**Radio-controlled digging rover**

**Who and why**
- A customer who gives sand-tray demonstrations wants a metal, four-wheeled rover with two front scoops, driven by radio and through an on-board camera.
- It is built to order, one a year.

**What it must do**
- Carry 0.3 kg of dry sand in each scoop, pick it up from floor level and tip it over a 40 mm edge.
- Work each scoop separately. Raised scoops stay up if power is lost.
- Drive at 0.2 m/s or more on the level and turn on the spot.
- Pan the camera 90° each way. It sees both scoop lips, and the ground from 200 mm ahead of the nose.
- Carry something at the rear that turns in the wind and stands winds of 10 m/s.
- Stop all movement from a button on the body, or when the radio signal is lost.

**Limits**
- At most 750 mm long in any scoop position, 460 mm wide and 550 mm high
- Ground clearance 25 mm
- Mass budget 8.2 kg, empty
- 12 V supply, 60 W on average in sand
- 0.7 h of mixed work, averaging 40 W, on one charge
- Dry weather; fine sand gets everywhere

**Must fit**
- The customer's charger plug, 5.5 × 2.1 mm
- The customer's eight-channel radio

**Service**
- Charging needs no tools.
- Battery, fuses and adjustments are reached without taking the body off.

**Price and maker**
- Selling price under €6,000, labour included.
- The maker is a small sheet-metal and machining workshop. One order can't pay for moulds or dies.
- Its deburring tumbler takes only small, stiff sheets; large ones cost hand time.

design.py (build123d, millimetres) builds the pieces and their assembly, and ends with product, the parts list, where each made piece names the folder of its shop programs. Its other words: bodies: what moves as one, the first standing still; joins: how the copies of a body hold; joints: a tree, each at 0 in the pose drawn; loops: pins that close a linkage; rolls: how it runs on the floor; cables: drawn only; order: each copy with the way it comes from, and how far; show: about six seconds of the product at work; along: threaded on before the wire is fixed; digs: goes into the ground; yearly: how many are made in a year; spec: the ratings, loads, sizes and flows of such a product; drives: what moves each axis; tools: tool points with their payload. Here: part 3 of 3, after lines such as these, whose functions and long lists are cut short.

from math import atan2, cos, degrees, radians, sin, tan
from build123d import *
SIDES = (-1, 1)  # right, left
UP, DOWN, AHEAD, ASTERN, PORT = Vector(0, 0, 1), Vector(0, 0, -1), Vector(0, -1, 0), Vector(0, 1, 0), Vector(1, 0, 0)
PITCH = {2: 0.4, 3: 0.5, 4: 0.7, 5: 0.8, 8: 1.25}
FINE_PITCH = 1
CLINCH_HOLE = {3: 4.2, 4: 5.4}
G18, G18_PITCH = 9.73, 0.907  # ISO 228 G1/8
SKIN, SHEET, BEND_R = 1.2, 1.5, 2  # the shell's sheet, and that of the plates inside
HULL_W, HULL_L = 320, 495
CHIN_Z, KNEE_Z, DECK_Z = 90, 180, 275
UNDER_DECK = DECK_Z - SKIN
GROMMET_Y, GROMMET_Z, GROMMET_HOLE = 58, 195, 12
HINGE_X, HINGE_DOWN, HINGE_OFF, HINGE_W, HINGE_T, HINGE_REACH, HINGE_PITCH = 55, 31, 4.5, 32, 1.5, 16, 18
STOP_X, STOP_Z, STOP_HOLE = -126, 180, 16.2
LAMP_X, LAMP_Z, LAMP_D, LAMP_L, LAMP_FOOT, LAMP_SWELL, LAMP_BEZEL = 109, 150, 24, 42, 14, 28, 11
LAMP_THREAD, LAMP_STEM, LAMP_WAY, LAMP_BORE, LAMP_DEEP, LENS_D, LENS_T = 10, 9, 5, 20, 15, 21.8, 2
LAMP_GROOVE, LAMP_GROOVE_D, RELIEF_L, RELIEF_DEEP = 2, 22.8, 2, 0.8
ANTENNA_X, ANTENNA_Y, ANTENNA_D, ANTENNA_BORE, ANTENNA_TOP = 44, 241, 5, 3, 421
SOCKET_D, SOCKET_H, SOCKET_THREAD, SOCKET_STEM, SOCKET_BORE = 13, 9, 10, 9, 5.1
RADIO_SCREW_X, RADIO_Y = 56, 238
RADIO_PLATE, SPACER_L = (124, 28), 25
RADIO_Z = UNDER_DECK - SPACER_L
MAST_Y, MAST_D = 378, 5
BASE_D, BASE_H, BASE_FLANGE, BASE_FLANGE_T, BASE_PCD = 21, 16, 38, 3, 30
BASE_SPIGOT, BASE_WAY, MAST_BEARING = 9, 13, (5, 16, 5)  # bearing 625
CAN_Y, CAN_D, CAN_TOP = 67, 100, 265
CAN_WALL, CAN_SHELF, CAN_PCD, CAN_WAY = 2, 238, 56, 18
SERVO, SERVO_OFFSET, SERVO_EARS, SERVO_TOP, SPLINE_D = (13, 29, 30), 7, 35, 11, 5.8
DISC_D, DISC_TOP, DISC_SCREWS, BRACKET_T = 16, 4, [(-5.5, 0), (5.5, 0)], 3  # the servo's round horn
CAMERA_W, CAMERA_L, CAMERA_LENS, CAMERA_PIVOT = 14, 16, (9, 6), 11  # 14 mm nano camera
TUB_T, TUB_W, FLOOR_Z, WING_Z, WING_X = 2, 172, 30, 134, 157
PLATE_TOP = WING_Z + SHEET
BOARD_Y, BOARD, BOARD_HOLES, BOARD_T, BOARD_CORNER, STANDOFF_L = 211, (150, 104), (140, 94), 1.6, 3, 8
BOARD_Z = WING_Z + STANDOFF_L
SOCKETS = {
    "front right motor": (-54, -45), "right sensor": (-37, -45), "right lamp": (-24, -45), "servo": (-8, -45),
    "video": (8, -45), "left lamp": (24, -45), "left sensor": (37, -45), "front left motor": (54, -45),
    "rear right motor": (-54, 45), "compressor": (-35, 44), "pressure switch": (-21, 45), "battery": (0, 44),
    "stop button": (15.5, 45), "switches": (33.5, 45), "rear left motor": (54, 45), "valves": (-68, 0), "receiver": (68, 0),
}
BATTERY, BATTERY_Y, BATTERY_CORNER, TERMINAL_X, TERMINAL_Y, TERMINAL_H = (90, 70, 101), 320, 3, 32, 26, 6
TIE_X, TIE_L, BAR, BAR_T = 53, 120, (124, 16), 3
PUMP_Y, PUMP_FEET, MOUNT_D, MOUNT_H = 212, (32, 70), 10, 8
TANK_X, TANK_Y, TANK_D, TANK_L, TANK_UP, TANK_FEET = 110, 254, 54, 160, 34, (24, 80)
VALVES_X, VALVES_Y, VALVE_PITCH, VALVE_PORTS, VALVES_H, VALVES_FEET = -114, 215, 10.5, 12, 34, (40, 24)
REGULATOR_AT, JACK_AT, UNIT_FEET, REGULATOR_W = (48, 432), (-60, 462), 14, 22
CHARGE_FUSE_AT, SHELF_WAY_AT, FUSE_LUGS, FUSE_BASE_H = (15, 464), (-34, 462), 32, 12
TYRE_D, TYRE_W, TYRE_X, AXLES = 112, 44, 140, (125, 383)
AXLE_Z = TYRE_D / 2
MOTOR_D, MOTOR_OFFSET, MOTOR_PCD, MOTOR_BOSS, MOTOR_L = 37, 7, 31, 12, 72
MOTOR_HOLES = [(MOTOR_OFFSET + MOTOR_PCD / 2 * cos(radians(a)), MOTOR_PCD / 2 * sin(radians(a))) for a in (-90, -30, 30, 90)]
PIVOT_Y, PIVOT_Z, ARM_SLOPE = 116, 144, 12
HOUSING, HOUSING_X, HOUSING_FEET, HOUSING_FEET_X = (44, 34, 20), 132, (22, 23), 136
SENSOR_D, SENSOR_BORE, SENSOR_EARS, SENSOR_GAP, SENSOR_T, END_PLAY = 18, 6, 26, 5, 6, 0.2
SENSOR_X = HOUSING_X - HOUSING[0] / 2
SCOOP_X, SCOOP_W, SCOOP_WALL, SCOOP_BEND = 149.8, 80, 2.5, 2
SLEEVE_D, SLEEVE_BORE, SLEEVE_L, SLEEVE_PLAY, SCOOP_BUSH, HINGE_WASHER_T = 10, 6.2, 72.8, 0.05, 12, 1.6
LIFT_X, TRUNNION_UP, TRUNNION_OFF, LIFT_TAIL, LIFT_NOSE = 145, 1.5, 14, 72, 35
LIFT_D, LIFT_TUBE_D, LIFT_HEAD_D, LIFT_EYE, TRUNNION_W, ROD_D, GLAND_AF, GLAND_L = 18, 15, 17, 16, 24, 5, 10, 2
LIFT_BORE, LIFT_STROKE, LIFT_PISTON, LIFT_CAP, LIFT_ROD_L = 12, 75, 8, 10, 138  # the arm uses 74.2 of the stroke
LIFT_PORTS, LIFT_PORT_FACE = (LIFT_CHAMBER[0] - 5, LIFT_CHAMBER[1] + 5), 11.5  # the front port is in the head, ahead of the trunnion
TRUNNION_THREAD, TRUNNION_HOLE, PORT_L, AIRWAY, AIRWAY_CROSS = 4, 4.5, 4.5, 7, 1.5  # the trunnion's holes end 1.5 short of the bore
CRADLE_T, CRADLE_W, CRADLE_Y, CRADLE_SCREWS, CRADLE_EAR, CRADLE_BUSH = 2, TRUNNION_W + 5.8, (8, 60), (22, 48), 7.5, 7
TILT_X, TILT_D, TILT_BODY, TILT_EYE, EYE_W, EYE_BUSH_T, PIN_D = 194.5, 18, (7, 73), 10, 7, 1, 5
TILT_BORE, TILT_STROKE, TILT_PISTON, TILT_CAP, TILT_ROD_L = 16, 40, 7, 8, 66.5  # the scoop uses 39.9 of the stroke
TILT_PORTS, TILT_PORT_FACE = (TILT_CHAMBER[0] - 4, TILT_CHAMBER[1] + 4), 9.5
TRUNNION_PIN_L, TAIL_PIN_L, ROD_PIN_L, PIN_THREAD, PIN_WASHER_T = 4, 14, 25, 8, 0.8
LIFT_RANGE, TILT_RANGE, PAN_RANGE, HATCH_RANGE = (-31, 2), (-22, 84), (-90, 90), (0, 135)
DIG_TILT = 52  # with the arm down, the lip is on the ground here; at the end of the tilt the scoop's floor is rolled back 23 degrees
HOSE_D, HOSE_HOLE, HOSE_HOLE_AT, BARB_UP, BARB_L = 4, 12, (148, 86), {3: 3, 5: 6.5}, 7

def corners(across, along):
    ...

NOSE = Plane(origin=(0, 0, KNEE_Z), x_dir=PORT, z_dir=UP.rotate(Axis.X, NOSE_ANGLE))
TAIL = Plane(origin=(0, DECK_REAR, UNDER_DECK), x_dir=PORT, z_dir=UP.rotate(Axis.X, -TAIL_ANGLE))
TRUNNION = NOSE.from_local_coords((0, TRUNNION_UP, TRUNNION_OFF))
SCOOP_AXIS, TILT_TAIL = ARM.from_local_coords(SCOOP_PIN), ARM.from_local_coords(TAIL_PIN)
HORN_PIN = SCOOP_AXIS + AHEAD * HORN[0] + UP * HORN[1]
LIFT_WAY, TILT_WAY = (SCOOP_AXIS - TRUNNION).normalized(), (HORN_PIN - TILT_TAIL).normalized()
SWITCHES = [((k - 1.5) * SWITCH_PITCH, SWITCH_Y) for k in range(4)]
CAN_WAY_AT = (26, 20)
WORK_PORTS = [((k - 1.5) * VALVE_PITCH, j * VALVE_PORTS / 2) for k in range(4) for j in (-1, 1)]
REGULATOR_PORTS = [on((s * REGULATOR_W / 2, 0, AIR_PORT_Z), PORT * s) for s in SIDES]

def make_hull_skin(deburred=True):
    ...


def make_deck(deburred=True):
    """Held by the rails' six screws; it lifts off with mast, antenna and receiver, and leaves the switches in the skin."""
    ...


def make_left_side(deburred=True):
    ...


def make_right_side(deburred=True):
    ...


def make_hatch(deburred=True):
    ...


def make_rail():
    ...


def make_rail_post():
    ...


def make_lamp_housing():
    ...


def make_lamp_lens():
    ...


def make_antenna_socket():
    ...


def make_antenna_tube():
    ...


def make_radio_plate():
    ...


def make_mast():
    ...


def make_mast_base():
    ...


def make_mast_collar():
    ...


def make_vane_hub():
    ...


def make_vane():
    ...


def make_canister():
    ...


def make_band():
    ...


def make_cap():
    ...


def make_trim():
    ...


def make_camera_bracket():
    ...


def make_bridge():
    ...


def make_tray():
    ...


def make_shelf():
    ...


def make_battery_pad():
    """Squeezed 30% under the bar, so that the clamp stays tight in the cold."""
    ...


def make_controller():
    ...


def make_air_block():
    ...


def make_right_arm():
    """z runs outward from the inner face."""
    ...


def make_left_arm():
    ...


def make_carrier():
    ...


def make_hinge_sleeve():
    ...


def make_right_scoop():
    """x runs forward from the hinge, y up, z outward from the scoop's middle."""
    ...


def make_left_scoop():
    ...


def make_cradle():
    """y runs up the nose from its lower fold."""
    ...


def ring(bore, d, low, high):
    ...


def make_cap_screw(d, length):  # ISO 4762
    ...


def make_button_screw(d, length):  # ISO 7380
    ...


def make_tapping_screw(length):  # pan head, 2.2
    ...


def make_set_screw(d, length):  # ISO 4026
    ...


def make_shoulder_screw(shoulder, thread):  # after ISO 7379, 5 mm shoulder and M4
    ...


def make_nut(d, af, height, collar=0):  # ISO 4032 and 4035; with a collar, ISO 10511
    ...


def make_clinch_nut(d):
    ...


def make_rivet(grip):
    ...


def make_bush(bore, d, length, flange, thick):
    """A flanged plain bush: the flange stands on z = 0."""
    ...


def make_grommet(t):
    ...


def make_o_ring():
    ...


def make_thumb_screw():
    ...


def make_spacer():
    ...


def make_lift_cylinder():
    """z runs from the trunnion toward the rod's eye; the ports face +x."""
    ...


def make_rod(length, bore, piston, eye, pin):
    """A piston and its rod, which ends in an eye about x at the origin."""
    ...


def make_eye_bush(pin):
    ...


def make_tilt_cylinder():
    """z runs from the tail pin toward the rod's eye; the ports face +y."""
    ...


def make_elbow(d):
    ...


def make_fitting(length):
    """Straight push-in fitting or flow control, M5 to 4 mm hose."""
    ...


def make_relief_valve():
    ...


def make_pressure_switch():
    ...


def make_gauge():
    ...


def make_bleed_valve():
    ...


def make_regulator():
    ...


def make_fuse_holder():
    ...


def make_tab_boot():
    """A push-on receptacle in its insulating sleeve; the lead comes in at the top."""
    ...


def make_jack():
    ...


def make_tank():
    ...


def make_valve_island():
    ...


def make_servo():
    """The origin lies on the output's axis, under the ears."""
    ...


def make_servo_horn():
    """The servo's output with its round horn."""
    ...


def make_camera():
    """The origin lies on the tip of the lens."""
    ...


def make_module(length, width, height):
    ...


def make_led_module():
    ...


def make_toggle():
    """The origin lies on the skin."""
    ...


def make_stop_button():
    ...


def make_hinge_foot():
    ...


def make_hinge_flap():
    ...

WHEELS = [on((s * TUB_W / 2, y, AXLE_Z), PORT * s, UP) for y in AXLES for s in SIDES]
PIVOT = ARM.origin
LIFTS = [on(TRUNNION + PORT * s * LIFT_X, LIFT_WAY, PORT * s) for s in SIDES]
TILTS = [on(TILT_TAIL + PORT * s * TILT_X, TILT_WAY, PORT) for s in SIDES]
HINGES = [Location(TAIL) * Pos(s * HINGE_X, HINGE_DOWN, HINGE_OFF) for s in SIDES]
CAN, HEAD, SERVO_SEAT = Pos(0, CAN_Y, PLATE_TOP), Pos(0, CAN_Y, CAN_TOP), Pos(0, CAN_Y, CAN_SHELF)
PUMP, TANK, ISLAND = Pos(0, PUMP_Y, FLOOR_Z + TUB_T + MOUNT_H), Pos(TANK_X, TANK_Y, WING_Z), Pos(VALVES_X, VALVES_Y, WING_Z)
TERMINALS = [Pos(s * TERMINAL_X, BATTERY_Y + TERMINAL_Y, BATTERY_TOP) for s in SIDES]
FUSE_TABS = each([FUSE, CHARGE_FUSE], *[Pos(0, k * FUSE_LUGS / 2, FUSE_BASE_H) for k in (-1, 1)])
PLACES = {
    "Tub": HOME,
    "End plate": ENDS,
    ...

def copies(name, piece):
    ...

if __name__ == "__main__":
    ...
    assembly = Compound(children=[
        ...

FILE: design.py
        *copies("Battery pad", make_battery_pad()),  # Battery pad
        *copies("Tie nut", make_nut(4, 7, 3.2, 1.8)),  # Tie nut
        *copies("Bridge", make_bridge()),  # Bridge
        *copies("Tray", make_tray()),  # Tray
        *copies("Shelf", make_shelf()),  # Shelf
        *copies("Plate screw", make_button_screw(4, 8)),  # Plate screw
        *copies("Standoff", ring(3, CLINCH_HOLE[3], 0, STANDOFF_L)),  # Standoff
        *copies("Controller", make_controller()),  # Controller
        *copies("Board screw", make_button_screw(3, 6)),  # Board screw
        *copies("Tank", make_tank()),  # Tank
        *copies("Tank screw", make_button_screw(4, 8)),  # Tank screw
        *copies("Valve island", make_valve_island()),  # Valve island
        *copies("Valve screw", make_button_screw(3, 8)),  # Valve screw
        *copies("Flow control", make_fitting(20)),  # Flow control
        *copies("Air block", make_air_block()),  # Air block
        *copies("Relief valve", make_relief_valve()),  # Relief valve
        *copies("Pressure switch", make_pressure_switch()),  # Pressure switch
        *copies("Gauge", make_gauge()),  # Gauge
        *copies("Bleed valve", make_bleed_valve()),  # Bleed valve
        *copies("Block fitting", make_fitting(13)),  # Block fitting
        *copies("Regulator", make_regulator()),  # Regulator
        *copies("Regulator fitting", make_fitting(13)),  # Regulator fitting
        *copies("Compressor fitting", make_fitting(13)),  # Compressor fitting
        *copies("Tank fitting", make_fitting(13)),  # Tank fitting
        *copies("Supply fitting", make_fitting(13)),  # Supply fitting
        *copies("Fuse holder", make_fuse_holder()),  # Fuse holder
        *copies("Fuse screw", make_button_screw(3, 8)),  # Fuse screw
        *copies("Charging fuse holder", make_fuse_holder()),  # Charging fuse holder
        *copies("Tab boot", make_tab_boot()),  # Tab boot
        *copies("Shelf grommet", make_grommet(SHEET)),  # Shelf grommet
        *copies("Unit screw", make_button_screw(3, 8)),  # Unit screw
        *copies("Charging socket", make_jack()),  # Charging socket
        *copies("Charging socket nut", make_nut(8, 13, 4)),  # Charging socket nut
        *copies("Wing grommet", make_grommet(TUB_T)),  # Wing grommet
        *copies("Canister", make_canister()),  # Canister
        *copies("Canister insert", ring(4, 5, -8, 0)),  # Canister insert
        *copies("Canister screw", make_button_screw(4, 8)),  # Canister screw
        *copies("Bridge grommet", make_grommet(SHEET)),  # Bridge grommet
        *copies("Servo", make_servo()),  # Servo
        *copies("Servo horn", make_servo_horn()),  # Servo horn
        *copies("Servo screw", make_tapping_screw(9.5)),  # Servo screw
        *copies("Camera bracket", make_camera_bracket()),  # Camera bracket
        *copies("Horn screw", make_cap_screw(2, 6)),  # Horn screw
        *copies("Camera", make_camera()),  # Camera
        *copies("Camera screw", make_cap_screw(2, 6)),  # Camera screw
        *copies("Video transmitter", make_module(30, 20, 7)),  # Video transmitter
        *copies("Band", make_band()),  # Band
        *copies("Thumb screw", make_thumb_screw()),  # Thumb screw
        *copies("Cap", make_cap()),  # Cap
        *copies("Cap seal", make_o_ring()),  # Cap seal
        *copies("Cap screw", make_cap_screw(2, 4)),  # Cap screw
        *copies("Trim", make_trim()),  # Trim
        *copies("Hull skin", make_hull_skin()),  # Hull skin
        *copies("Right side", make_right_side()),  # Right side
        *copies("Left side", make_left_side()),  # Left side
        *copies("Side clinch nut", make_clinch_nut(4)),  # Side clinch nut
        *copies("Shell screw", make_button_screw(4, 8)),  # Shell screw
        *copies("Side grommet", make_grommet(SKIN)),  # Side grommet
        *copies("Rail clinch nut", make_clinch_nut(4)),  # Rail clinch nut
        *copies("Skin clinch nut", make_clinch_nut(3)),  # Skin clinch nut
        *copies("Deck", make_deck()),  # Deck
        *copies("Deck clinch nut", make_clinch_nut(3)),  # Deck clinch nut
        *copies("Rail post", make_rail_post()),  # Rail post
        *copies("Rail", make_rail()),  # Rail
        *copies("Rail screw", make_button_screw(4, 30)),  # Rail screw
        *copies("Lamp housing", make_lamp_housing()),  # Lamp housing
        *copies("Lamp nut", make_nut(LAMP_THREAD, 16, 5)),  # Lamp nut
        *copies("LED module", make_led_module()),  # LED module
        *copies("Lamp lens", make_lamp_lens()),  # Lamp lens
        *copies("Toggle switch", make_toggle()),  # Toggle switch
        *copies("Start switch", make_toggle()),  # Start switch
        *copies("Switch nut", make_nut(12, 14, 3)),  # Switch nut
        *copies("Stop button", make_stop_button()),  # Stop button
        *copies("Stop nut", make_nut(16, 19, 4)),  # Stop nut
        *copies("Antenna socket", make_antenna_socket()),  # Antenna socket
        *copies("Antenna nut", make_nut(SOCKET_THREAD, 16, 5)),  # Antenna nut
        *copies("Antenna tube", make_antenna_tube()),  # Antenna tube
        *copies("Spacer", make_spacer()),  # Spacer
        *copies("Deck screw", make_button_screw(3, 8)),  # Deck screw
        *copies("Radio plate", make_radio_plate()),  # Radio plate
        *copies("Radio screw", make_button_screw(3, 8)),  # Radio screw
        *copies("Receiver", make_module(46, 26, 14)),  # Receiver
        *copies("Hatch", make_hatch()),  # Hatch
        *copies("Hinge foot", make_hinge_foot()),  # Hinge foot
        *copies("Hinge flap", make_hinge_flap()),  # Hinge flap
        *copies("Skin rivet", make_rivet(SKIN + HINGE_T)),  # Skin rivet
        *copies("Hatch rivet", make_rivet(SKIN + HINGE_T)),  # Hatch rivet
        *copies("Mast base", make_mast_base()),  # Mast base
        *copies("Base screw", make_button_screw(3, 8)),  # Base screw
        *copies("Mast outer ring", ring(9.1, MAST_BEARING[1], 0, MAST_BEARING[2])),  # Mast outer ring
        *copies("Mast inner ring", ring(MAST_BEARING[0], 8.5, 0, MAST_BEARING[2])),  # Mast inner ring
        *copies("Bearing spacer", ring(5.2, 8, 0, BASE_H + BASE_SPIGOT - 2 * MAST_BEARING[2])),  # Bearing spacer
        *copies("Mast", make_mast()),  # Mast
        *copies("Mast collar", make_mast_collar()),  # Mast collar
        *copies("Collar set screw", make_set_screw(3, 3)),  # Collar set screw
        *copies("Vane hub", make_vane_hub()),  # Vane hub
        *copies("Vane", make_vane()),  # Vane
        *copies("Vane screw", make_cap_screw(2, 12)),  # Vane screw
        *copies("Vane nut", make_nut(2, 4, 1.6)),  # Vane nut
        *copies("Cradle", make_cradle()),  # Cradle
        *copies("Cradle screw", make_button_screw(3, 6)),  # Cradle screw
        *copies("Cradle bush", make_bush(PIN_D + 0.02, CRADLE_BUSH, CRADLE_T, 10, 0.5)),  # Cradle bush
        *copies("Lift cylinder", make_lift_cylinder()),  # Lift cylinder
        *copies("Lift rod", make_rod(LIFT_ROD_L, LIFT_BORE, LIFT_PISTON, LIFT_EYE, SLEEVE_D)),  # Lift rod
        *copies("Lift eye bush", make_eye_bush(SLEEVE_D)),  # Lift eye bush
        *copies("Trunnion screw", make_shoulder_screw(TRUNNION_PIN_L, TRUNNION_THREAD)),  # Trunnion screw
        *copies("Lift elbow", make_elbow(5)),  # Lift elbow
        *copies("Right arm", make_right_arm()),  # Right arm
        *copies("Left arm", make_left_arm()),  # Left arm
        *copies("Arm washer", ring(4.3, 12, 0, 1)),  # Arm washer
        *copies("Arm screw", make_button_screw(4, 8)),  # Arm screw
        *copies("Arm set screw", make_set_screw(4, 6)),  # Arm set screw
        *copies("Carrier", make_carrier()),  # Carrier
        *copies("Carrier screw", make_button_screw(4, 10)),  # Carrier screw
        *copies("Hinge sleeve", make_hinge_sleeve()),  # Hinge sleeve
        *copies("Hinge bolt", make_cap_screw(6, 90)),  # Hinge bolt
        *copies("Hinge washer", ring(6.4, 12, 0, HINGE_WASHER_T)),  # Hinge washer
        *copies("Hinge nut", make_nut(6, 10, 5.2, 1.8)),  # Hinge nut
        *copies("Right scoop", make_right_scoop()),  # Right scoop
        *copies("Left scoop", make_left_scoop()),  # Left scoop
        *copies("Scoop bush", make_bush(SLEEVE_D + 0.02, SCOOP_BUSH, 9, 15, 1)),  # Scoop bush
        *copies("Tilt cylinder", make_tilt_cylinder()),  # Tilt cylinder
        *copies("Tilt rod", make_rod(TILT_ROD_L, TILT_BORE, TILT_PISTON, TILT_EYE, PIN_D)),  # Tilt rod
        *copies("Tilt eye bush", make_eye_bush(PIN_D)),  # Tilt eye bush
        *copies("Tail screw", make_shoulder_screw(TAIL_PIN_L, PIN_THREAD)),  # Tail screw
        *copies("Tail washer", ring(4.3, 9, 0, PIN_WASHER_T)),  # Tail washer
        *copies("Tail nut", make_nut(4, 7, 3.2, 1.8)),  # Tail nut
        *copies("Rod screw", make_shoulder_screw(ROD_PIN_L, PIN_THREAD)),  # Rod screw
        *copies("Rod washer", ring(4.3, 9, 0, PIN_WASHER_T)),  # Rod washer
        *copies("Rod nut", make_nut(4, 7, 3.2, 1.8)),  # Rod nut
        *copies("Tilt elbow", make_elbow(3)),  # Tilt elbow
    ])


# ---------------------------------------------------------------- product

def made(name, material, finish, **more):
    return {name: {"folder": name.lower().replace(" ", "_"), "material": material, "finish": finish, **more}}


def standard(size, *names):
    return {name: {"bought": size} for name in names}


def stainless(size, *names):
    return {name: {"bought": size, "finish": "stainless steel"} for name in names}


def unit(name, sold_as, material, finish, grams, *threads, **more):
    return {name: {"bought": sold_as, "material": material, "finish": finish, "grams": grams, **({"threads": list(threads)} if threads else {}), **more}}


def tapped(d, at, way, length, pitch=None, male=False):
    return {"male": male, "d": d, "pitch": pitch or PITCH[d], "from": Vector(at), "to": Vector(at) + Vector(way) * length}


def stud(d, length, pitch=None, z=0):
    return tapped(d, (0, 0, z), DOWN, length, pitch, male=True)


SHEET_METAL, BAR_METAL, STAINLESS = "aluminium 5052-H32", "aluminium 6061-T6", "stainless steel 303"
BRIGHT, ANODISED, BLACK = "polished aluminium", "black anodised", "black paint"
MOTOR = "DC gear motor 12 V 15 W, 37 mm, 131:1, with encoder"
LIFT = f"air cylinder, double acting, short build, {LIFT_BORE} bore x {LIFT_STROKE} stroke, centre trunnion, with rod eye"
TILT = f"air cylinder, double acting, short build, {TILT_BORE} bore x {TILT_STROKE} stroke, rear pivot, with rod eye"
POT = "hollow-shaft potentiometer 10k, 6 mm D bore"
PAN = "mini servo 5 V, metal gears, 0.3 N m, with round horn"
TORQUE_HINGE = "torque hinge 32 mm, 0.3 N m, opens 135 degrees"
FITTING = ("push-in fitting M5, 4 mm hose", "brass", "nickel", 3, stud(5, 4))
TOGGLE = ("steel", "chrome", 18, stud(12, 11 - SKIN, 0.75, 11 - SKIN))
FUSE_HOLDER = ("PA6", "black plastic", 12, *[tapped(3, (0, k * UNIT_FEET / 2, 0), UP, 8) for k in (-1, 1)])

PIECES = {
    **made("Hull skin", SHEET_METAL, BRIGHT),
    **made("Right side", SHEET_METAL, BRIGHT),

    **made("Left side", SHEET_METAL, BRIGHT),
    **made("Hatch", SHEET_METAL, BRIGHT),
    **made("Tub", SHEET_METAL, "aluminium"),
    **made("End plate", SHEET_METAL, "aluminium"),
    **made("Bridge", SHEET_METAL, "aluminium"),
    **made("Tray", SHEET_METAL, "aluminium"),
    **made("Shelf", SHEET_METAL, "aluminium"),
    **made("Radio plate", SHEET_METAL, "aluminium"),
    **made("Battery bar", SHEET_METAL, "aluminium"),
    **made("Cradle", SHEET_METAL, "aluminium"),
    **made("Vane", "stainless steel 304", "stainless steel"),
    **made("Trim", "rubber EPDM", "black rubber"),
    **made("Felt ring", "felt", "grey felt"),
    **made("Lamp lens", "acrylic", "clear"),
    **made("Bearing block", BAR_METAL, "aluminium"),
    **made("Hub", "free-cutting steel 11SMnPb30", "zinc steel"),
    **made("Pivot housing", BAR_METAL, "aluminium"),
    **made("Pivot shaft", "alloy steel 42CrMo4", "nickel"),
    **made("Hinge sleeve", STAINLESS, "stainless steel"),
    **made("Right arm", BAR_METAL, "aluminium"),
    **made("Left arm", BAR_METAL, "aluminium"),
    **made("Carrier", BAR_METAL, ANODISED),
    **made("Right scoop", "PA12", "#1c1b19 plastic"),
    **made("Left scoop", "PA12", "#1c1b19 plastic"),
    **made("Canister", "PA12", "white plastic"),
    **made("Camera bracket", "PA12", "white plastic"),
    **made("Band", BAR_METAL, ANODISED),
    **made("Cap", "acrylic", "clear blue"),
    **made("Lamp housing", BAR_METAL, "chrome"),
    **made("Rail", BAR_METAL, BLACK),
    **made("Rail post", BAR_METAL, ANODISED),
    **made("Antenna socket", BAR_METAL, "aluminium", threads=[stud(SOCKET_THREAD, SOCKET_STEM - RELIEF_L, FINE_PITCH, -RELIEF_L)]),
    **made("Antenna tube", "ABS", "white plastic"),
    **made("Mast", "brass C360", "brass"),
    **made("Mast base", BAR_METAL, ANODISED),
    **made("Mast collar", BAR_METAL, ANODISED),
    **made("Vane hub", BAR_METAL, "aluminium"),
    **made("Air block", BAR_METAL, "aluminium"),
    **made("Controller", "FR4", "green plastic"),
    **made("Deck", SHEET_METAL, BRIGHT),
    **made("Battery seat", "PA12", "white plastic"),
    **made("Battery pad", "foam", "black rubber"),
    **standard("RIVET 3x3", "Tub rivet"),
    **standard("RIVET 3x2.7", "Skin rivet", "Hatch rivet"),
    **standard("CLINCH M4", "Wing clinch nut", "Floor clinch nut", "Side clinch nut", "Rail clinch nut"),
    **standard("CLINCH M3", "Skin clinch nut", "Deck clinch nut"),
    **standard("STANDOFF M3x8", "Standoff"),
    **standard("INSERT M4x8", "Canister insert"),
    **stainless("ISO4762 M2x6", "Horn screw", "Camera screw"),
    **stainless("ISO4762 M2x12", "Vane screw"),
    **stainless("ISO4762 M3x10", "Motor screw"),
    **stainless("ISO4762 M3x12", "Sensor screw"),
    **stainless("ISO4762 M6x90", "Hinge bolt"),
    **stainless("ISO7380 M3x6", "Mount screw", "Board screw", "Cradle screw"),
    **stainless("ISO7380 M3x8", "Valve screw", "Unit screw", "Fuse screw", "Deck screw", "Radio screw", "Base screw"),
    **stainless("ISO7380 M4x8", "Plate screw", "Tank screw", "Canister screw", "Shell screw", "Arm screw"),
    **stainless("ISO7380 M4x10", "Housing screw", "Carrier screw"),
    **stainless("ISO7380 M4x30", "Rail screw"),
    **stainless("ISO4026 M3x3", "Collar set screw"),
    **standard("ISO4762 M2x4", "Cap screw"),
    **stainless("ISO4026 M4x6", "Arm set screw"),
    **standard("TAPPING 2.2x9.5", "Servo screw"),
    **standard(f"ROD M4x{TIE_L}", "Tie rod"),
    **standard("ISO4032 M2", "Vane nut"),
    **standard("ISO4032 M4", "Jam nut"),
    **standard("ISO10511 M4", "Wheel nut", "Tie nut", "Tail nut", "Rod nut"),
    **standard("ISO7040 M6", "Hinge nut"),
    **standard("ISO4035 M8x1", "Charging socket nut"),
    **standard("ISO4035 M10x1", "Lamp nut", "Antenna nut"),
    **standard("ISO7089 M4", "Tail washer", "Rod washer"),
    **standard("ISO7089 M6", "Hinge washer"),
    **standard("DIN6799 6", "Shaft clip"),
    **standard("BEARING 6802", "Hub outer ring", "Hub inner ring"),  # 2RS: sealed on both sides
    **standard("BEARING 625", "Mast outer ring", "Mast inner ring"),
    **standard("ORING 95x1.5", "Cap seal"),
    **standard("JACK 5.5x2.1", "Charging socket"),
    **unit("Gearmotor", MOTOR, "steel", "zinc steel", 195, *[tapped(3, (x, y, -TUB_T), DOWN, 4.5) for x, y in MOTOR_HOLES]),
    **unit("Motor shaft", MOTOR, "steel", "steel", 10),
    **unit("Hub circlip", "inverted retaining ring for bores, JV 24 x 1.2", "spring steel", "blackened steel", 1, flexible=True),
    **unit("Tyre", "model truck tyre 112 x 44, knobbed, with foam", "rubber", "black rubber", 85),
    **unit("Rim", "model truck rim 2.8 inch, 12 mm hexagon, plated", "ABS", "chrome", 35),
    **unit("Lift cylinder", LIFT, "aluminium", "aluminium", 48, *[tapped(4, PORT * s * TRUNNION_W / 2, PORT * -s, TRUNNION_HOLE) for s in SIDES],
           *[tapped(5, (LIFT_PORT_FACE, 0, z), -PORT, PORT_L) for z in LIFT_PORTS]),
    **unit("Lift rod", LIFT, "stainless steel 304", "stainless steel", 32),
    **unit("Tilt cylinder", TILT, "aluminium", "aluminium", 30, *[tapped(3, (0, TILT_PORT_FACE, z), AHEAD, PORT_L) for z in TILT_PORTS]),
    **unit("Tilt rod", TILT, "stainless steel 304", "stainless steel", 15),
    **unit("Lift elbow", "barbed swivel elbow M5, 4 mm hose", "brass", "blackened steel", 3, stud(5, 3.5)),
    **unit("Tilt elbow", "barbed swivel elbow M3, 4 mm hose", "brass", "blackened steel", 1, stud(3, 3.5)),
    **unit("Tail screw", "shoulder screw 5 x 14, M4", "stainless steel 304", "stainless steel", 4.5, stud(4, PIN_THREAD, z=-TAIL_PIN_L)),
    **unit("Rod screw", "shoulder screw 5 x 25, M4", "stainless steel 304", "stainless steel", 6.2, stud(4, PIN_THREAD, z=-ROD_PIN_L)),
    **unit("Trunnion screw", "shoulder screw 5 x 4, M4", "stainless steel 304", "stainless steel", 2.7, stud(4, TRUNNION_THREAD, z=-TRUNNION_PIN_L)),
    **unit("Pivot bush", "flanged sintered bronze bush 8 x 12 x 12", "bronze", "bronze", 7),
    **unit("Scoop bush", "flanged polymer bush 10 x 12 x 10", "acetal (POM)", "black plastic", 0.6),
    **unit("Cradle bush", "flanged polymer bush 5 x 7 x 2.5", "acetal (POM)", "black plastic", 0.1),
    **unit("Lift eye bush", "plain polymer bush 10 x 12 x 7", "acetal (POM)", "black plastic", 0.3),
    **unit("Tilt eye bush", "plain polymer bush 5 x 7 x 7", "acetal (POM)", "black plastic", 0.2),
    **unit("Arm washer", "large washer ISO 7093, 4.3 x 12", "stainless steel 304", "stainless steel", 0.8),
    **unit("Arm sensor", POT, "PA6", "black plastic", 5),
    **unit("Sensor rotor", POT, "acetal (POM)", "white plastic", 1),
    **unit("Compressor", "piston compressor 12 V 30 W, 0.7 MPa, with check valve", "aluminium", "aluminium", 280, *[tapped(3, (x, y, 0), UP, 6) for x, y in corners(*PUMP_FEET)], tapped(5, (-13, 29, 64), PORT, 5)),
    **unit("Rubber mount", "rubber mount 10 x 8, M3 stud and nut", "rubber", "black rubber", 2, tapped(3, (0, 0, 0), UP, 5), stud(3, 5, z=MOUNT_H + 5)),
    **unit("Tank", "air tank 0.3 litre, 1 MPa, with feet", "aluminium", "aluminium", 150, *[tapped(4, (x, y, 0), UP, 8) for x, y in corners(*TANK_FEET)], tapped(5, (0, TANK_L / 2 + 4, TANK_UP), AHEAD, 5)),
    **unit("Valve island", "valve island, four 5/3 closed-centre solenoid valves 12 V 0.5 W", "aluminium", "light grey plastic", 230, *[tapped(3, (x, y, 0), UP, 8) for x, y in corners(*VALVES_FEET)],
           *[tapped(5, (x, y, VALVES_H), DOWN, 5) for x, y in WORK_PORTS], tapped(5, (0, VALVES_FEET[1] / 2 + 8, 8), AHEAD, 5)),
    **unit("Flow control", "one-way flow control M5, 4 mm hose", "brass", "brass", 4, stud(5, 4)),
    **unit("Block fitting", *FITTING),
    **unit("Regulator fitting", *FITTING),
    **unit("Compressor fitting", *FITTING),
    **unit("Tank fitting", *FITTING),
    **unit("Supply fitting", *FITTING),
    **unit("Relief valve", "relief valve G1/8, 0.7 MPa", "brass", "brass", 20, stud(G18, 6, G18_PITCH)),
    **unit("Pressure switch", "pressure switch G1/8, opens at 0.6 MPa", "brass", "black plastic", 25, stud(G18, 6, G18_PITCH)),
    **unit("Gauge", "pressure gauge 25 mm, G1/8, 1 MPa", "brass", "chrome", 18, stud(G18, 6, G18_PITCH)),
    **unit("Bleed valve", "bleed valve M5", "brass", "brass", 5, stud(5, 4)),
    **unit("Regulator", "miniature pressure regulator M5, set to 0.4 MPa", "aluminium", "black plastic", 35, *[tapped(3, (0, k * UNIT_FEET / 2, 0), UP, 8) for k in (-1, 1)],
           *[tapped(5, p.position, -p.z_axis.direction, 5) for p in REGULATOR_PORTS]),
    **unit("Battery", "lithium iron phosphate battery 12 V 5 Ah, 15 A, with protection circuit, 6.3 mm tabs", "ABS", "black plastic", 650),
    **unit("Fuse holder", "blade fuse holder with 15 A fuse", *FUSE_HOLDER),
    **unit("Charging fuse holder", "blade fuse holder with 3 A fuse", *FUSE_HOLDER),
    **unit("Tab boot", "push-on receptacle 6.3 mm, fully insulated", "PA6", "yellow plastic", 1),
    **unit("Toggle switch", "toggle switch 12 V 20 A, M12 bush", *TOGGLE),
    **unit("Start switch", "toggle switch 12 V 20 A, M12 bush, momentary", *TOGGLE),
    **unit("Switch nut", "switch nut M12 x 0.75", "brass", "blackened steel", 1.5, tapped(12, (0, 0, 0), UP, 3, 0.75)),
    **unit("Stop button", "latching emergency stop button 16 mm, 12 V 3 A", "PA6", "red plastic", 15, stud(16, 12, 1)),
    **unit("Stop nut", "button nut M16 x 1", "PA6", "black plastic", 1, tapped(16, (0, 0, 0), UP, 4, 1)),
    **unit("LED module", "LED module 12 V 0.5 W, four white LEDs with resistors", "PC", "white plastic", 3),
    **unit("Receiver", "radio receiver, 8 channels, serial output, 5 V", "ABS", "black plastic", 12),
    **unit("Video transmitter", "video transmitter 5.8 GHz, 12 V 1 W", "aluminium", "black plastic", 8),
    **unit("Camera", "nano camera 14 x 14, 150 degree lens, 12 V 1 W", "ABS", "black plastic", 4, *[tapped(2, (s * CAMERA_W / 2, 0, -CAMERA_PIVOT), PORT * -s, 4) for s in SIDES]),
    **unit("Servo", PAN, "PA6", "black plastic", 20),
    **unit("Servo horn", PAN, "aluminium", "aluminium", 3, *[tapped(2, (x, y, DISC_TOP), DOWN, 3.5) for x, y in DISC_SCREWS]),
    **unit("Thumb screw", "knurled thumb screw M5 x 8, head 24", "steel", "blackened steel", 11, stud(5, 8)),
    **unit("Spacer", "hexagon spacer M3 x 25", "aluminium", "aluminium", 1.5, tapped(3, (0, 0, 0), UP, 9), tapped(3, (0, 0, SPACER_L), DOWN, 9)),
    **unit("Bearing spacer", "plain spacer 8 x 5.2 x 15", "aluminium", "aluminium", 1.2),
    **unit("Side grommet", "rubber grommet for a 12 mm hole in 1.2 mm", "rubber", "black rubber", 0.5),
    **unit("Bridge grommet", "rubber grommet for a 12 mm hole in 1.5 mm", "rubber", "black rubber", 0.5),
    **unit("Shelf grommet", "rubber grommet for a 12 mm hole in 1.5 mm", "rubber", "black rubber", 0.5),
    **unit("Wing grommet", "rubber grommet for a 12 mm hole in 2 mm", "rubber", "black rubber", 0.5),
    **unit("Hinge foot", TORQUE_HINGE, "stainless steel 304", "stainless steel", 12),
    **unit("Hinge flap", TORQUE_HINGE, "stainless steel 304", "stainless steel", 10),
}

SIDE_NAMES = ("right", "left")
WHEEL_NAMES = [f"{end} {side} wheel" for end in ("front", "rear") for side in SIDE_NAMES]


def named(*names, k=0, of=1):
    """The copies of these pieces; with k and of, the k-th of so many equal shares of each."""
    return [f"{name}-{i + 1}" for name in names for i in range(len(PLACES[name])) if i * of // len(PLACES[name]) == k]


def joined(many, few, how):
    """Each copy of few, joined to its share of many."""
    return [[copy, host, how] for k, host in enumerate(named(few)) for copy in named(many, k=k, of=len(PLACES[few]))]


BODIES = {
    "frame": named("Tub"),
    "camera": named("Servo horn", "Camera bracket", "Horn screw", "Camera", "Camera screw"),
    "mast": named("Mast", "Mast inner ring", "Bearing spacer", "Mast collar", "Collar set screw", "Vane hub", "Vane", "Vane screw", "Vane nut"),
    "hatch": named("Hatch", "Hinge flap", "Hatch rivet"),
}
JOINTS = [
    {"name": "pan", "type": "hinge", "on": "frame", "moves": "camera", "at": SERVO_SEAT.position, "axis": UP, "range": PAN_RANGE},
    {"name": "mast", "type": "hinge", "on": "frame", "moves": "mast", "at": (0, MAST_Y, DECK_Z), "axis": UP, "holds_by": "load"},
    {"name": "hatch", "type": "hinge", "on": "frame", "moves": "hatch", "at": HINGES[0].position, "axis": PORT, "range": HATCH_RANGE, "holds_by": ["Hinge foot-1", "Hinge flap-1"]},
]
DRIVES = [{"joint": "pan", "by": ["Servo-1", "Servo horn-1"], "rated": 0.15, "peak": 0.3, "speed": 60}]
LOOPS, TOOLS = [], []

for k, wheel in enumerate(WHEEL_NAMES):
    BODIES[wheel] = named("Motor shaft", "Hub inner ring", "Hub", "Rim", "Tyre", "Wheel nut", k=k, of=4)
    JOINTS.append({"name": wheel, "type": "hinge", "on": "frame", "moves": wheel, "at": WHEELS[k].position, "axis": PORT})
    DRIVES.append({"joint": wheel, "by": named("Gearmotor", "Motor shaft", k=k, of=4), "rated": 1.04, "peak": 1.55, "speed": 275})

for k, (s, side) in enumerate(zip(SIDES, SIDE_NAMES)):
    own, hand = {"k": k, "of": 2}, side.capitalize()
    BODIES |= {
        f"{side} arm": [f"{hand} arm-1", *named("Pivot shaft", "Shaft clip", "Sensor rotor", "Arm washer", "Arm screw", "Arm set screw", "Carrier", "Carrier screw",
                                                "Hinge sleeve", "Hinge bolt", "Hinge washer", "Hinge nut", "Tail screw", "Tail washer", "Tail nut", **own)],
        f"{side} scoop": [f"{hand} scoop-1", *named("Scoop bush", "Rod screw", "Rod washer", "Rod nut", **own)],
        f"{side} lift cylinder": named("Lift cylinder", "Trunnion screw", "Lift elbow", **own),
        f"{side} lift rod": named("Lift rod", "Lift eye bush", **own),
        f"{side} tilt cylinder": named("Tilt cylinder", "Tilt elbow", **own),
        f"{side} tilt rod": named("Tilt rod", "Tilt eye bush", **own),
    }
    JOINTS += [
        {"name": f"{side} lift", "type": "hinge", "on": "frame", "moves": f"{side} arm", "at": PIVOT + PORT * s * HOUSING_X, "axis": -PORT, "range": LIFT_RANGE,
         "after": {f"{side} tilt": TILT_RANGE[1]}},  # nothing locks it: a scoop that is not tipped back meets the ground sooner
        {"name": f"{side} tilt", "type": "hinge", "on": f"{side} arm", "moves": f"{side} scoop", "at": SCOOP_AXIS + PORT * s * SCOOP_X, "axis": -PORT, "range": TILT_RANGE},
        {"name": f"{side} trunnion", "type": "hinge", "on": "frame", "moves": f"{side} lift cylinder", "at": LIFTS[k].position, "axis": PORT},
        {"name": f"{side} lift stroke", "type": "slide", "on": f"{side} lift cylinder", "moves": f"{side} lift rod", "at": LIFTS[k].position, "axis": LIFT_WAY},
        {"name": f"{side} tail pin", "type": "hinge", "on": f"{side} arm", "moves": f"{side} tilt cylinder", "at": TILTS[k].position, "axis": PORT},
        {"name": f"{side} tilt stroke", "type": "slide", "on": f"{side} tilt cylinder", "moves": f"{side} tilt rod", "at": TILTS[k].position + TILT_WAY * TILT_BODY[1], "axis": TILT_WAY},
    ]
    LOOPS += [
        {"between": [f"{side} lift rod", f"{side} arm"], "at": SCOOP_AXIS + PORT * s * LIFT_X, "axis": PORT},
        {"between": [f"{side} tilt rod", f"{side} scoop"], "at": HORN_PIN + PORT * s * TILT_X, "axis": PORT},
    ]
    # At 0.4 MPa the lift cylinder pulls 37 N on a lever of 115 mm or more. Rated is 15% less, for the seals' friction.
    # Toward the ends of the tilt its lever falls to 14 mm and 1 N m; a full scoop asks 0.2 N m there. Its ratings are those of the digging range
    DRIVES += [
        {"joint": f"{side} lift", "by": named("Lift cylinder", "Lift rod", **own), "rated": 3.6, "peak": 4.3, "speed": 30},
        {"joint": f"{side} tilt", "by": named("Tilt cylinder", "Tilt rod", **own), "rated": 1.5, "peak": 1.75, "speed": 60},
    ]
    TOOLS.append({"on": f"{hand} scoop-1", "at": (PLACES[f"{hand} scoop"][0] * Pos(35, -35)).position, "payload_kg": 0.3})

JOINS = [
    ["Right side-1", "Hull skin-1", "weld"], ["Left side-1", "Hull skin-1", "weld"],  # TIG, in stitches
    *[[nut, f"{side.capitalize()} side-1", "press"] for k, side in enumerate(SIDE_NAMES) for nut in named("Side clinch nut", k=k, of=2)],
    *[[bush, f"{side.capitalize()} scoop-1", "press"] for k, side in enumerate(SIDE_NAMES) for bush in named("Scoop bush", k=k, of=2)],
    *[[f"Tail screw-{k + 1}", f"{side.capitalize()} arm-1", "glue"] for k, side in enumerate(SIDE_NAMES)],  # retaining compound; the cylinder comes off at the nut
    *joined("Wing clinch nut", "Tub", "press"),
    *joined("Floor clinch nut", "Tub", "press"),
    *joined("Rail clinch nut", "Hull skin", "press"),
    *joined("Skin clinch nut", "Hull skin", "press"),
    *joined("Deck clinch nut", "Deck", "press"),
    *joined("Standoff", "Tray", "press"),
    *joined("Hub circlip", "Bearing block", "snap"),
    *joined("Hub inner ring", "Hub", "press"),
    *joined("Mast outer ring", "Mast base", "press"),
    *joined("Pivot bush", "Pivot housing", "press"),
    *joined("Cradle bush", "Cradle", "press"),
    *joined("Canister insert", "Canister", "press"),  # knurled, and melted in with a hot iron
    *joined("Lift eye bush", "Lift rod", "press"),
    *joined("Tilt eye bush", "Tilt rod", "press"),
    *[[boot, host, "press"] for k, host in enumerate(named("Battery", "Fuse holder", "Charging fuse holder")) for boot in named("Tab boot", k=k, of=3)],  # pushed on by hand
    *joined("Tyre", "Rim", "glue"),
    *joined("Battery pad", "Battery bar", "glue"),
    *joined("Trim", "Hull skin", "glue"),
    *joined("LED module", "Lamp housing", "glue"),
    *joined("Lamp lens", "Lamp housing", "glue"),
    *joined("Antenna tube", "Antenna socket", "glue"),
    *joined("Receiver", "Radio plate", "glue"),  # on foam tape, which peels off
    *joined("Video transmitter", "Canister", "glue"),  # on foam tape, which peels off
    ["Felt ring-1", "Pivot bush-1", "glue"], ["Felt ring-2", "Pivot bush-3", "glue"],
]


# ---------------------------------------------------------------- order of assembly

def put(copies, way=UP, travel=60):
    return [{"put": copies, "from": way, "travel": travel}]


def fit(*names, travel=15, way=1, **share):
    """These pieces one after the other, each copy along its own z axis; copies that come the same way go in one step."""
    steps = []
    for name in names:
        ways = {}
        for copy in named(name, **share):
            axis = PLACES[name][int(copy.rpartition("-")[2]) - 1].z_axis.direction * way
            ways.setdefault(tuple(round(v, 6) for v in axis), []).append(copy)
        steps += [step for axis, same in ways.items() for step in put(same, axis, travel)]
    return steps


def group(name, first, steps, way=UP, travel=60):
    """Built aside on its first copy, or on both parts of a bought unit, then put in."""
    return [{"group": name, "steps": [{"put": [first] if isinstance(first, str) else first}, *steps]}, *put([f"@{name}"], way, travel)]


# Screws that have no lock nut go in with medium threadlocker, but for those in or beside plastics. Air fittings are sealed by their rings or by tape.
ORDER = [{"put": ["Tub-1"]}, *fit("Wing clinch nut", "Floor clinch nut"), *put(["End plate-1"], AHEAD), *put(["End plate-2"], ASTERN), *fit("Tub rivet")]
for k, wheel in enumerate(WHEEL_NAMES):
    own, out = {"k": k, "of": 4}, WHEELS[k].z_axis.direction
    ORDER += [
        {"put": named("Gearmotor", "Motor shaft", **own), "path": [out * -23, UP * 110]},
        *group(f"{wheel} block", f"Bearing block-{k + 1}", [
            *group(f"{wheel} hub", f"Hub-{k + 1}", [  # pressed on by their inner rings
                *put(named("Hub outer ring", "Hub inner ring", k=2 * k, of=8), -out, 10),
                *put(named("Hub outer ring", "Hub inner ring", k=2 * k + 1, of=8), out, 30),
            ], out, 30),
            *fit("Hub circlip", travel=25, **own),
        ], out, 30),
    ]
ORDER += fit("Motor screw", travel=35)
for k, (s, side) in enumerate(zip(SIDES, SIDE_NAMES)):
    own, out = {"k": k, "of": 2}, PORT * s
    ORDER += [
        *group(f"{side} housing", f"Pivot housing-{k + 1}", fit("Pivot bush", "Felt ring", **own)),
        *fit("Housing screw", **own),
        *fit("Pivot shaft", travel=70, **own),
        *put(named("Shaft clip", **own), UP, 20),
        *put(named("Arm sensor", "Sensor rotor", **own), -out, 20),
        *fit("Sensor screw", **own),
    ]
ORDER += [
    *group("compressor", "Compressor-1", [*fit("Rubber mount", way=-1), *fit("Compressor fitting")], UP, 120),
    *fit("Mount screw"),
    *fit("Tie rod", "Battery seat", "Jam nut", travel=120),
    *group("tray", "Tray-1", fit("Standoff", way=-1)),
    *fit("Plate screw", k=1, of=3),
    *fit("Controller", "Board screw"),
    *group("tank", "Tank-1", fit("Tank fitting")),
    *group("valves", "Valve island-1", fit("Flow control", "Supply fitting")),
    *fit("Tank screw", "Valve screw", "Wing grommet"),
    *group("service shelf", "Shelf-1", [
        *group("air block", "Air block-1", fit("Relief valve", "Gauge", "Pressure switch", "Bleed valve", "Block fitting")),
        *group("regulator", "Regulator-1", fit("Regulator fitting"), PORT, 15),  # pushed on to the short, straight hose that stands in the block's fitting
        *fit("Charging fuse holder", "Unit screw", "Charging socket", "Charging socket nut", "Shelf grommet"),
        *fit("Tab boot", k=2, of=3),
    ]),
    *fit("Plate screw", k=2, of=3),
    *group("canister", "Canister-1", [
        *fit("Canister insert"),
        *put(named("Servo", "Servo horn")),
        *fit("Servo screw", "Video transmitter", "Camera bracket", "Horn screw", "Camera", travel=40),
        *fit("Camera screw"),
        *group("bridge", "Bridge-1", fit("Bridge grommet"), DOWN),
        *fit("Canister screw"),
    ]),
    *fit("Plate screw", k=0, of=3),
    *group("shell", "Hull skin-1", [
        *fit("Rail clinch nut", "Skin clinch nut"),
        *group("right side", "Right side-1", fit("Side clinch nut", k=0, of=2), -PORT),
        *group("left side", "Left side-1", fit("Side clinch nut", k=1, of=2), PORT),
        *fit("Side grommet", "Lamp housing", "Lamp nut", "LED module", "Lamp lens", travel=25),
        *fit("Toggle switch", "Start switch", travel=30, way=-1),
        *fit("Switch nut", "Stop button", "Stop nut", travel=35),
        *put(named("Hatch"), ASTERN),
        *[step for k in (0, 1) for step in put(named("Hinge foot", "Hinge flap", k=k, of=2), TAIL.z_dir, 20)],
        *fit("Skin rivet", "Hatch rivet"),
        *[step for k in (0, 1) for step in group(f"{SIDE_NAMES[k]} cradle", f"Cradle-{k + 1}", fit("Cradle bush", travel=5, k=k, of=2), NOSE.z_dir)],
        *fit("Cradle screw"),
    ], UP, 230),
    *fit("Shell screw"),
    *put(named("Trim"), UP, 120),
    *fit("Band", "Thumb screw", travel=70),
    *group("cap", "Cap-1", fit("Cap seal", way=-1)),
    *fit("Cap screw"),
]
for k, (s, side) in enumerate(zip(SIDES, SIDE_NAMES)):
    own, out, hand = {"k": k, "of": 2}, PORT * s, side.capitalize()
    ORDER += [
        *group(f"{side} lift cylinder", named("Lift cylinder", "Lift rod", **own), fit("Lift eye bush", "Lift elbow", **own), NOSE.z_dir),
        *fit("Trunnion screw", **own),
        *group(f"{side} arm", f"{hand} arm-1", [
            *put(named("Carrier", **own), -out, 20),
            *fit("Carrier screw", **own),
            *group(f"{side} tilt cylinder", named("Tilt cylinder", "Tilt rod", **own), fit("Tilt eye bush", "Tilt elbow", **own)),
            *fit("Tail screw", "Tail washer", "Tail nut", travel=25, **own),
        ], out),
        *fit("Arm washer", "Arm screw", "Arm set screw", **own),
        *group(f"{side} scoop", f"{hand} scoop-1", fit("Scoop bush", **own), AHEAD),
        *fit("Hinge sleeve", "Hinge bolt", travel=95, **own),
        *fit("Rod screw", travel=35, **own),
        *fit("Hinge washer", "Hinge nut", **own),
        *[{"put": named(name, **own), "path": [out * -(PIN_THREAD + 0.5), UP * 20]} for name in ("Rod washer", "Rod nut")],
    ]
for k, wheel in enumerate(WHEEL_NAMES):
    ORDER += group(wheel, f"Rim-{k + 1}", fit("Tyre", travel=50, k=k, of=4), WHEELS[k].z_axis.direction)
# Through the skin's window the leads are plugged, the other hoses pushed on and the battery put in. The flow controls are set with the arms running and the deck laid beside, on its lead.
ORDER += [
    *fit("Wheel nut"),
    *fit("Battery", travel=260),
    *group("battery bar", "Battery bar-1", [*fit("Fuse holder", "Fuse screw"), *fit("Battery pad", way=-1)], UP, 160),
    *fit("Tie nut"),
    *fit("Tab boot", k=0, of=3),
    *fit("Tab boot", k=1, of=3),
    *group("deck", "Deck-1", [
        *fit("Deck clinch nut", "Antenna socket", "Antenna nut", "Antenna tube", travel=25),
        *group("radio", "Radio plate-1", fit("Receiver", "Spacer", "Radio screw"), DOWN),
        *fit("Deck screw"),
        *group("mast base", "Mast base-1", [
            *put(named("Mast outer ring", "Mast inner ring", k=1, of=2), DOWN, 15),
            *fit("Bearing spacer", travel=25),
            *put(named("Mast outer ring", "Mast inner ring", k=0, of=2), UP, 15),
        ]),
        *fit("Base screw"),
        *fit("Mast", travel=50),
        *put(["Mast collar-1"], UP, 200),
        *put(["Mast collar-2"], DOWN, 15),
        *fit("Collar set screw"),
        *put(["Vane hub-1"], UP, 120),
        *put(["Vane hub-2"], UP, 60),
        *[step for i, place in enumerate(PLACES["Vane"]) for step in put([f"Vane-{i + 1}"], -place.y_axis.direction, 20)],
        *fit("Vane screw", "Vane nut"),
    ]),
    *fit("Rail post", "Rail", "Rail screw", travel=35),
]


# ---------------------------------------------------------------- leads and hoses

def lead(d, colour, *way, bodies=()):
    """A lead or hose along straight runs, with bends of a little over three diameters. bodies: what carries its first points."""
    points = [Vector(p) for p in way]
    runs = [(b - a).normalized() for a, b in zip(points, points[1:])]
    carried = [*bodies, *["frame"] * len(points)]
    through = [[carried[0], points[0], runs[0]]]
    for body, corner, before, after in zip(carried[1:], points[1:], runs, runs[1:]):
        reach = 3.2 * d * tan(radians(before.get_angle(after)) / 2)
        through += [[body, corner - before * reach, before], [body, corner + after * reach, after]]
    return {"d": d, "finish": f"{colour} rubber", "through": [*through, ["frame", points[-1], runs[-1]]]}


def to_socket(name, z, aside=0):
    """Along height z, then down into that socket of the controller, aside from its middle."""
    x, y = SOCKETS[name]
    return (x + aside, BOARD_Y + y, z), (x + aside, BOARD_Y + y, BOARD_Z + BOARD_T)


def past_battery(x, z):
    """Forward beside the battery, so that it lifts out freely."""
    return (x, BATTERY_Y + 58, z), (x, BATTERY_Y - 44, z)


def off(point, way, length):
    """From a terminal or port, straight out for that length."""
    return Vector(point), Vector(point) + Vector(way) * length


def at_port(name, k, tip, length):
    place = PLACES[name][k]
    return off((place * Pos(0, 0, tip)).position, place.z_axis.direction, length)


def at_barb(name, k, thread, length):
    place = PLACES[name][k]
    return off((place * Pos(BARB_L, 0, BARB_UP[thread])).position, place.x_axis.direction, length)


MOTOR_TOP, MOTOR_TAIL = AXLE_Z + MOTOR_OFFSET + 16.5, TUB_W / 2 - TUB_T - MOTOR_L + 8
MINUS, PLUS = [tab.position + UP * TERMINAL_H for tab in TERMINALS]
FUSE_IN, FUSE_OUT, CHARGE_OUT, CHARGE_IN = [tab.position + UP * 8 for tab in FUSE_TABS]
LUGS = [[Vector(x, y + j * 8, UNDER_DECK - SKIN - 23) for j in (-1, 1)] for x, y in SWITCHES]
JACK_MINUS, JACK_PLUS = [Vector(JACK_AT[0] + s * 1.5, JACK_AT[1], PLATE_TOP - 13) for s in SIDES]
WAY_X, WAY_Y = CAN_WAY_AT[0], CAN_Y + CAN_WAY_AT[1]
SERVO_WAY = [*off((0, CAN_Y + SERVO_OFFSET + SERVO[1] / 2, CAN_SHELF - 15), ASTERN, 14), (WAY_X - 2, WAY_Y, 190), (WAY_X - 2, WAY_Y, 116), (-8, 138, 116), (-8, 138, 164),
             *to_socket("servo", 164)]
# The rear hose bows out by the 42 mm that its port swings; the front one bends on the trunnion's axis
LIFT_BOWS = ([(173, 96, 203)], [(170, TRUNNION.Y, TRUNNION.Z)])

# Rails: +BATT, 12 V 13 A at most, from the battery through the 15 A fuse and the main switch, on 1.5 mm2 leads.
#        The fuse stands on the battery's bar, 80 mm of lead from the plus tab; every tab of battery and fuses is in an insulated receptacle.
#        The charging socket's thin leads hang on the 15 A fuse through a 3 A fuse, ahead of the main switch.
#        +AUX, 12 V, from +BATT through a 1.5 A fuse. +5V, 2 A, from a converter on +AUX.
#        +DRIVE, 12 V 12 A at most, from +BATT through relay K1. The start switch first charges it through 10 ohms; then the microcontroller closes K1.
#        +RUN, 12 V, from +DRIVE through a 1.1 A fuse and the stop button. It feeds K1's coil, so K1 holds itself: after a stop, or when the
#        microcontroller has dropped it for a lost radio, only the start switch brings it back. The microcontroller reads +RUN and +DRIVE, and won't start on a welded contact.
# Loads: wheel motors (2 A each): one DRV8871 each on +DRIVE, its inputs through gates that shut without +RUN; a six-core lead carries motor, +5V and encoder.
#        Eight valve coils (42 mA each): a MOSFET each, on +RUN, nine-core lead. Without power the valves close and the cylinders hold.
#        Compressor (2.5 A): MOSFET on +DRIVE behind its own 5 A fuse; once K1 is closed, the microcontroller feeds its gate through the air and pressure switches, two-core leads.
#        Servo (0.8 A): its own 5 V converter on +RUN. Receiver and arm potentiometers: +5V. One microcontroller pin each, three-core leads.
#        Lamps (42 mA each): +AUX through the lamp switch. Video transmitter and camera (0.2 A): +AUX. Two-core leads.
# Plugs: the three small deck switches share a seven-pole plug, the stop button has four poles and the pressure switch a finer pitch, so none fits a load's socket.
#        The servo's three-pole plug has the finer pitch too: it fits no socket of sensors or receiver, whose 5 V the stop button doesn't cut.
# Air:   compressor, block with relief valve and pressure switch, tank at 0.6 MPa, regulator at 0.4 MPa, valves, flow controls, cylinders.
CABLES = [
    lead(3, "red", *off(PLUS, UP, 39), *off(FUSE_IN, UP, 19)[::-1]),
    lead(3, "red", *off(FUSE_OUT + AHEAD * 1.6, UP, 35), *off(LUGS[3][1], DOWN, 55)[::-1]),
    lead(3, "red", *off(LUGS[3][0], DOWN, 48), *past_battery(68, 201), *to_socket("battery", 196, 3.6)),
    lead(3, "black", *off(MINUS + PORT * 1.2, UP, 37), (-34, 290, 176), *to_socket("battery", 176, -3.6)),
    lead(3, "red", *off(FUSE_OUT + ASTERN * 1.6, UP, 25), *off(CHARGE_OUT, UP, 28)[::-1]),
    lead(1.6, "red", *off(JACK_PLUS, DOWN, 9), *off((SHELF_WAY_AT[0] + 1.5, SHELF_WAY_AT[1] + 1.5, 113), UP, 58), *off(CHARGE_IN, UP, 15)[::-1]),
    lead(1.6, "black", *off(JACK_MINUS, DOWN, 13), *off((SHELF_WAY_AT[0] - 1.5, SHELF_WAY_AT[1] - 1.5, 109), UP, 81), *off(MINUS - PORT * 1.6, UP, 51)[::-1]),
    *[lead(3, "grey", *off(LUGS[k][0], DOWN, 28 + 6 * k), *past_battery(68, 221 - 6 * k), *to_socket("switches", 221 - 6 * k, 5 * k - 5)) for k in range(3)],
    lead(3, "grey", *off((STOP_X, HULL_L - 32, STOP_Z), AHEAD, 50), *past_battery(-74, 188), *to_socket("stop button", 188)),
    lead(2.5, "grey", *at_port("Pressure switch", 0, 40, 16), *past_battery(-68, 211), *to_socket("pressure switch", 211)),
    lead(3, "black", *off((0, PUMP_Y - 38, PUMP.position.Z + 41), UP, 37), (-45, 215, 118), (-42, 279.5, 118), (-42, 279.5, 164), *to_socket("compressor", 164)),
    lead(4, "grey", *off((VALVES_X, VALVES_Y + 56, WING_Z + 21), ASTERN, 25), (-84, 296, 178), *to_socket("valves", 178)),
    # The receiver's lead lies in a loop, 680 long: the deck lifts off and lies beside the rover without pulling on it.
    lead(2.5, "grey", *off((0, RADIO_Y - 13, RADIO_Z + 7), AHEAD, 60), (-80, 165, 238), (-80, 340, 234), (84, 340, 232), (84, 240, 228), *to_socket("receiver", 224)),
    *[lead(1.1, colour, *[Vector(p) + PORT * 1.6 * k for p in SERVO_WAY]) for k, colour in zip((-1, 0, 1), ("orange", "red", "brown"))],
    lead(2.5, "black", *off((15, CAN_Y - 26, CAN_SHELF + 3.5), PORT, 16), (32, 52, 215), (WAY_X + 2.5, WAY_Y, 190), (WAY_X + 2.5, WAY_Y, 110), (8, 142, 110), (8, 142, 164),
         *to_socket("video", 164)),
    lead(2, "yellow", *at_port("Camera", 0, -CAMERA_L, -8), (0, CAN_Y + 10, 288), (-8, CAN_Y + 32, 268), (-28, CAN_Y + 18, 245), *off((-15, CAN_Y - 26, CAN_SHELF + 3.5), -PORT, 13)[::-1],
         bodies=["camera"] * 2),
    lead(1.2, "red", *off((23, ANTENNA_Y, RADIO_Z + 7), PORT, ANTENNA_X - 23), (ANTENNA_X, ANTENNA_Y, ANTENNA_TOP + 4), (33, ANTENNA_Y, 433), (18, ANTENNA_Y, 440), (0, ANTENNA_Y, 445)),
    lead(HOSE_D, "blue", *at_port("Compressor fitting", 0, 13, 40), (-66, 345, 104), *at_port("Block fitting", 0, 13, 22)[::-1]),
    lead(HOSE_D, "blue", *at_port("Block fitting", 1, 13, 15), *at_port("Tank fitting", 0, 13, 40)[::-1]),
    lead(HOSE_D, "blue", *at_port("Block fitting", 2, 13, 5)[:1], *at_port("Regulator fitting", 0, 13, 5)[:1]),
    lead(HOSE_D, "blue", *at_port("Regulator fitting", 1, 13, 18), (90, 400, 146), (60, 366, 160), (VALVES_X, 366, 160), *at_port("Supply fitting", 0, 13, 70)[::-1]),
]
for k, (s, side) in enumerate(zip(SIDES, SIDE_NAMES)):
    CABLES += [
        lead(4, "black", *off((s * MOTOR_TAIL, AXLES[0], MOTOR_TOP), UP, 90), *to_socket(f"front {side} motor", 170)),
        lead(4, "black", *off((s * MOTOR_TAIL, AXLES[1], MOTOR_TOP), UP, 92), *past_battery(s * 68, 172), *to_socket(f"rear {side} motor", 172)),
        lead(2.5, "grey", *off((s * (SENSOR_X - SENSOR_GAP - SENSOR_T / 2), PIVOT_Y, PIVOT_Z + SENSOR_D / 2), UP, 23), *to_socket(f"{side} sensor", 176)),
        lead(2.5, "black", *off((s * LAMP_X, LAMP_DEEP - LAMP_L, LAMP_Z), ASTERN, 60), (s * 72, 100, 182), *to_socket(f"{side} lamp", 182)),
    ]
    for j, apart in enumerate((-2.1, 2.1)):
        lift_port, tilt_port = 4 * k + 1 - j, 4 * k + 2 + j
        bow = [(s * x, y, z) for x, y, z in LIFT_BOWS[j]]
        grommet = [(s * x, GROMMET_Y, GROMMET_Z - apart) for x in (HULL_W / 2 + 18, 126)]
        hole = [(s * HOSE_HOLE_AT[0], HOSE_HOLE_AT[1] - apart, z) for z in (114, 176 + 3 * j)]
        CABLES += [
            lead(HOSE_D, "black", *at_barb("Lift elbow", 2 * k + j, 5, (45, 4)[j]), *bow, *grommet, (s * 112, 150, 222 - 6 * j), *at_port("Flow control", lift_port, 20, 34 - 6 * j)[::-1],
                 bodies=[f"{side} lift cylinder"] * 2),
            lead(HOSE_D, "black", *at_barb("Tilt elbow", 2 * k + 1 - j, 3, 14), (s * (178 - 5 * j), 42, 132 - 2 * j), (s * (179 - 5 * j), HOSE_HOLE_AT[1] - apart, 114), *hole,
                 (s * 112, 160, 203 + 6 * j), *at_port("Flow control", tilt_port, 20, 15 + 6 * j)[::-1], bodies=[f"{side} tilt cylinder"] * 2),
        ]


AIR_IN, AIR_OUT = [(PLACES["Block fitting"][k] * Pos(0, 0, -5)).position for k in (0, 2)]


def both(joint, angle):
    return {f"{side} {joint}": angle for side in SIDE_NAMES}


product = {
    "name": "Sheet-metal rover with two scoops",
    "yearly": 1,
    "pieces": PIECES,
    "bodies": BODIES,
    "joins": JOINS,
    "joints": JOINTS,
    "loops": LOOPS,
    "drives": DRIVES,
    "tools": TOOLS,
    "rolls": {"along": AHEAD, "wheels": [[wheel, f"Tyre-{k + 1}"] for k, wheel in enumerate(WHEEL_NAMES)]},
    "digs": ["Right scoop-1", "Left scoop-1"],
    "cables": CABLES,
    "order": ORDER,
    "show": [
        {"move": {**both("lift", LIFT_RANGE[0]), **both("tilt", DIG_TILT), "pan": -38, "mast": 140}, "seconds": 1.1},
        {"move": {"roll": 200, "pan": 0, "mast": 280}, "seconds": 0.9},
        {"move": {**both("tilt", TILT_RANGE[1]), "pan": 30, "mast": 360}, "seconds": 0.6},
        {"light": True, "seconds": 0.3},
        {"move": {**both("lift", LIFT_RANGE[1]), "roll": 0, "pan": 90, "mast": 520}, "seconds": 1.2},
        {"move": {**both("tilt", TILT_RANGE[0]), "pan": 0, "mast": 760}, "seconds": 1.8},
        {"move": {**both("lift", 0), **both("tilt", 0), "hatch": 135}, "seconds": 0.8},
    ],
    "spec": {"grams": 8200, "volts": 12, "watts": 60, "run_hours": 0.7,  # 60 W in sand; the hours are those of mixed work at 40 W
             "flows": [{"of": "air", "bar": 6, "in": AIR_IN, "out": AIR_OUT, "bore": 2.5}]},  # the block's gallery only; the rest is hoses and bought units
}
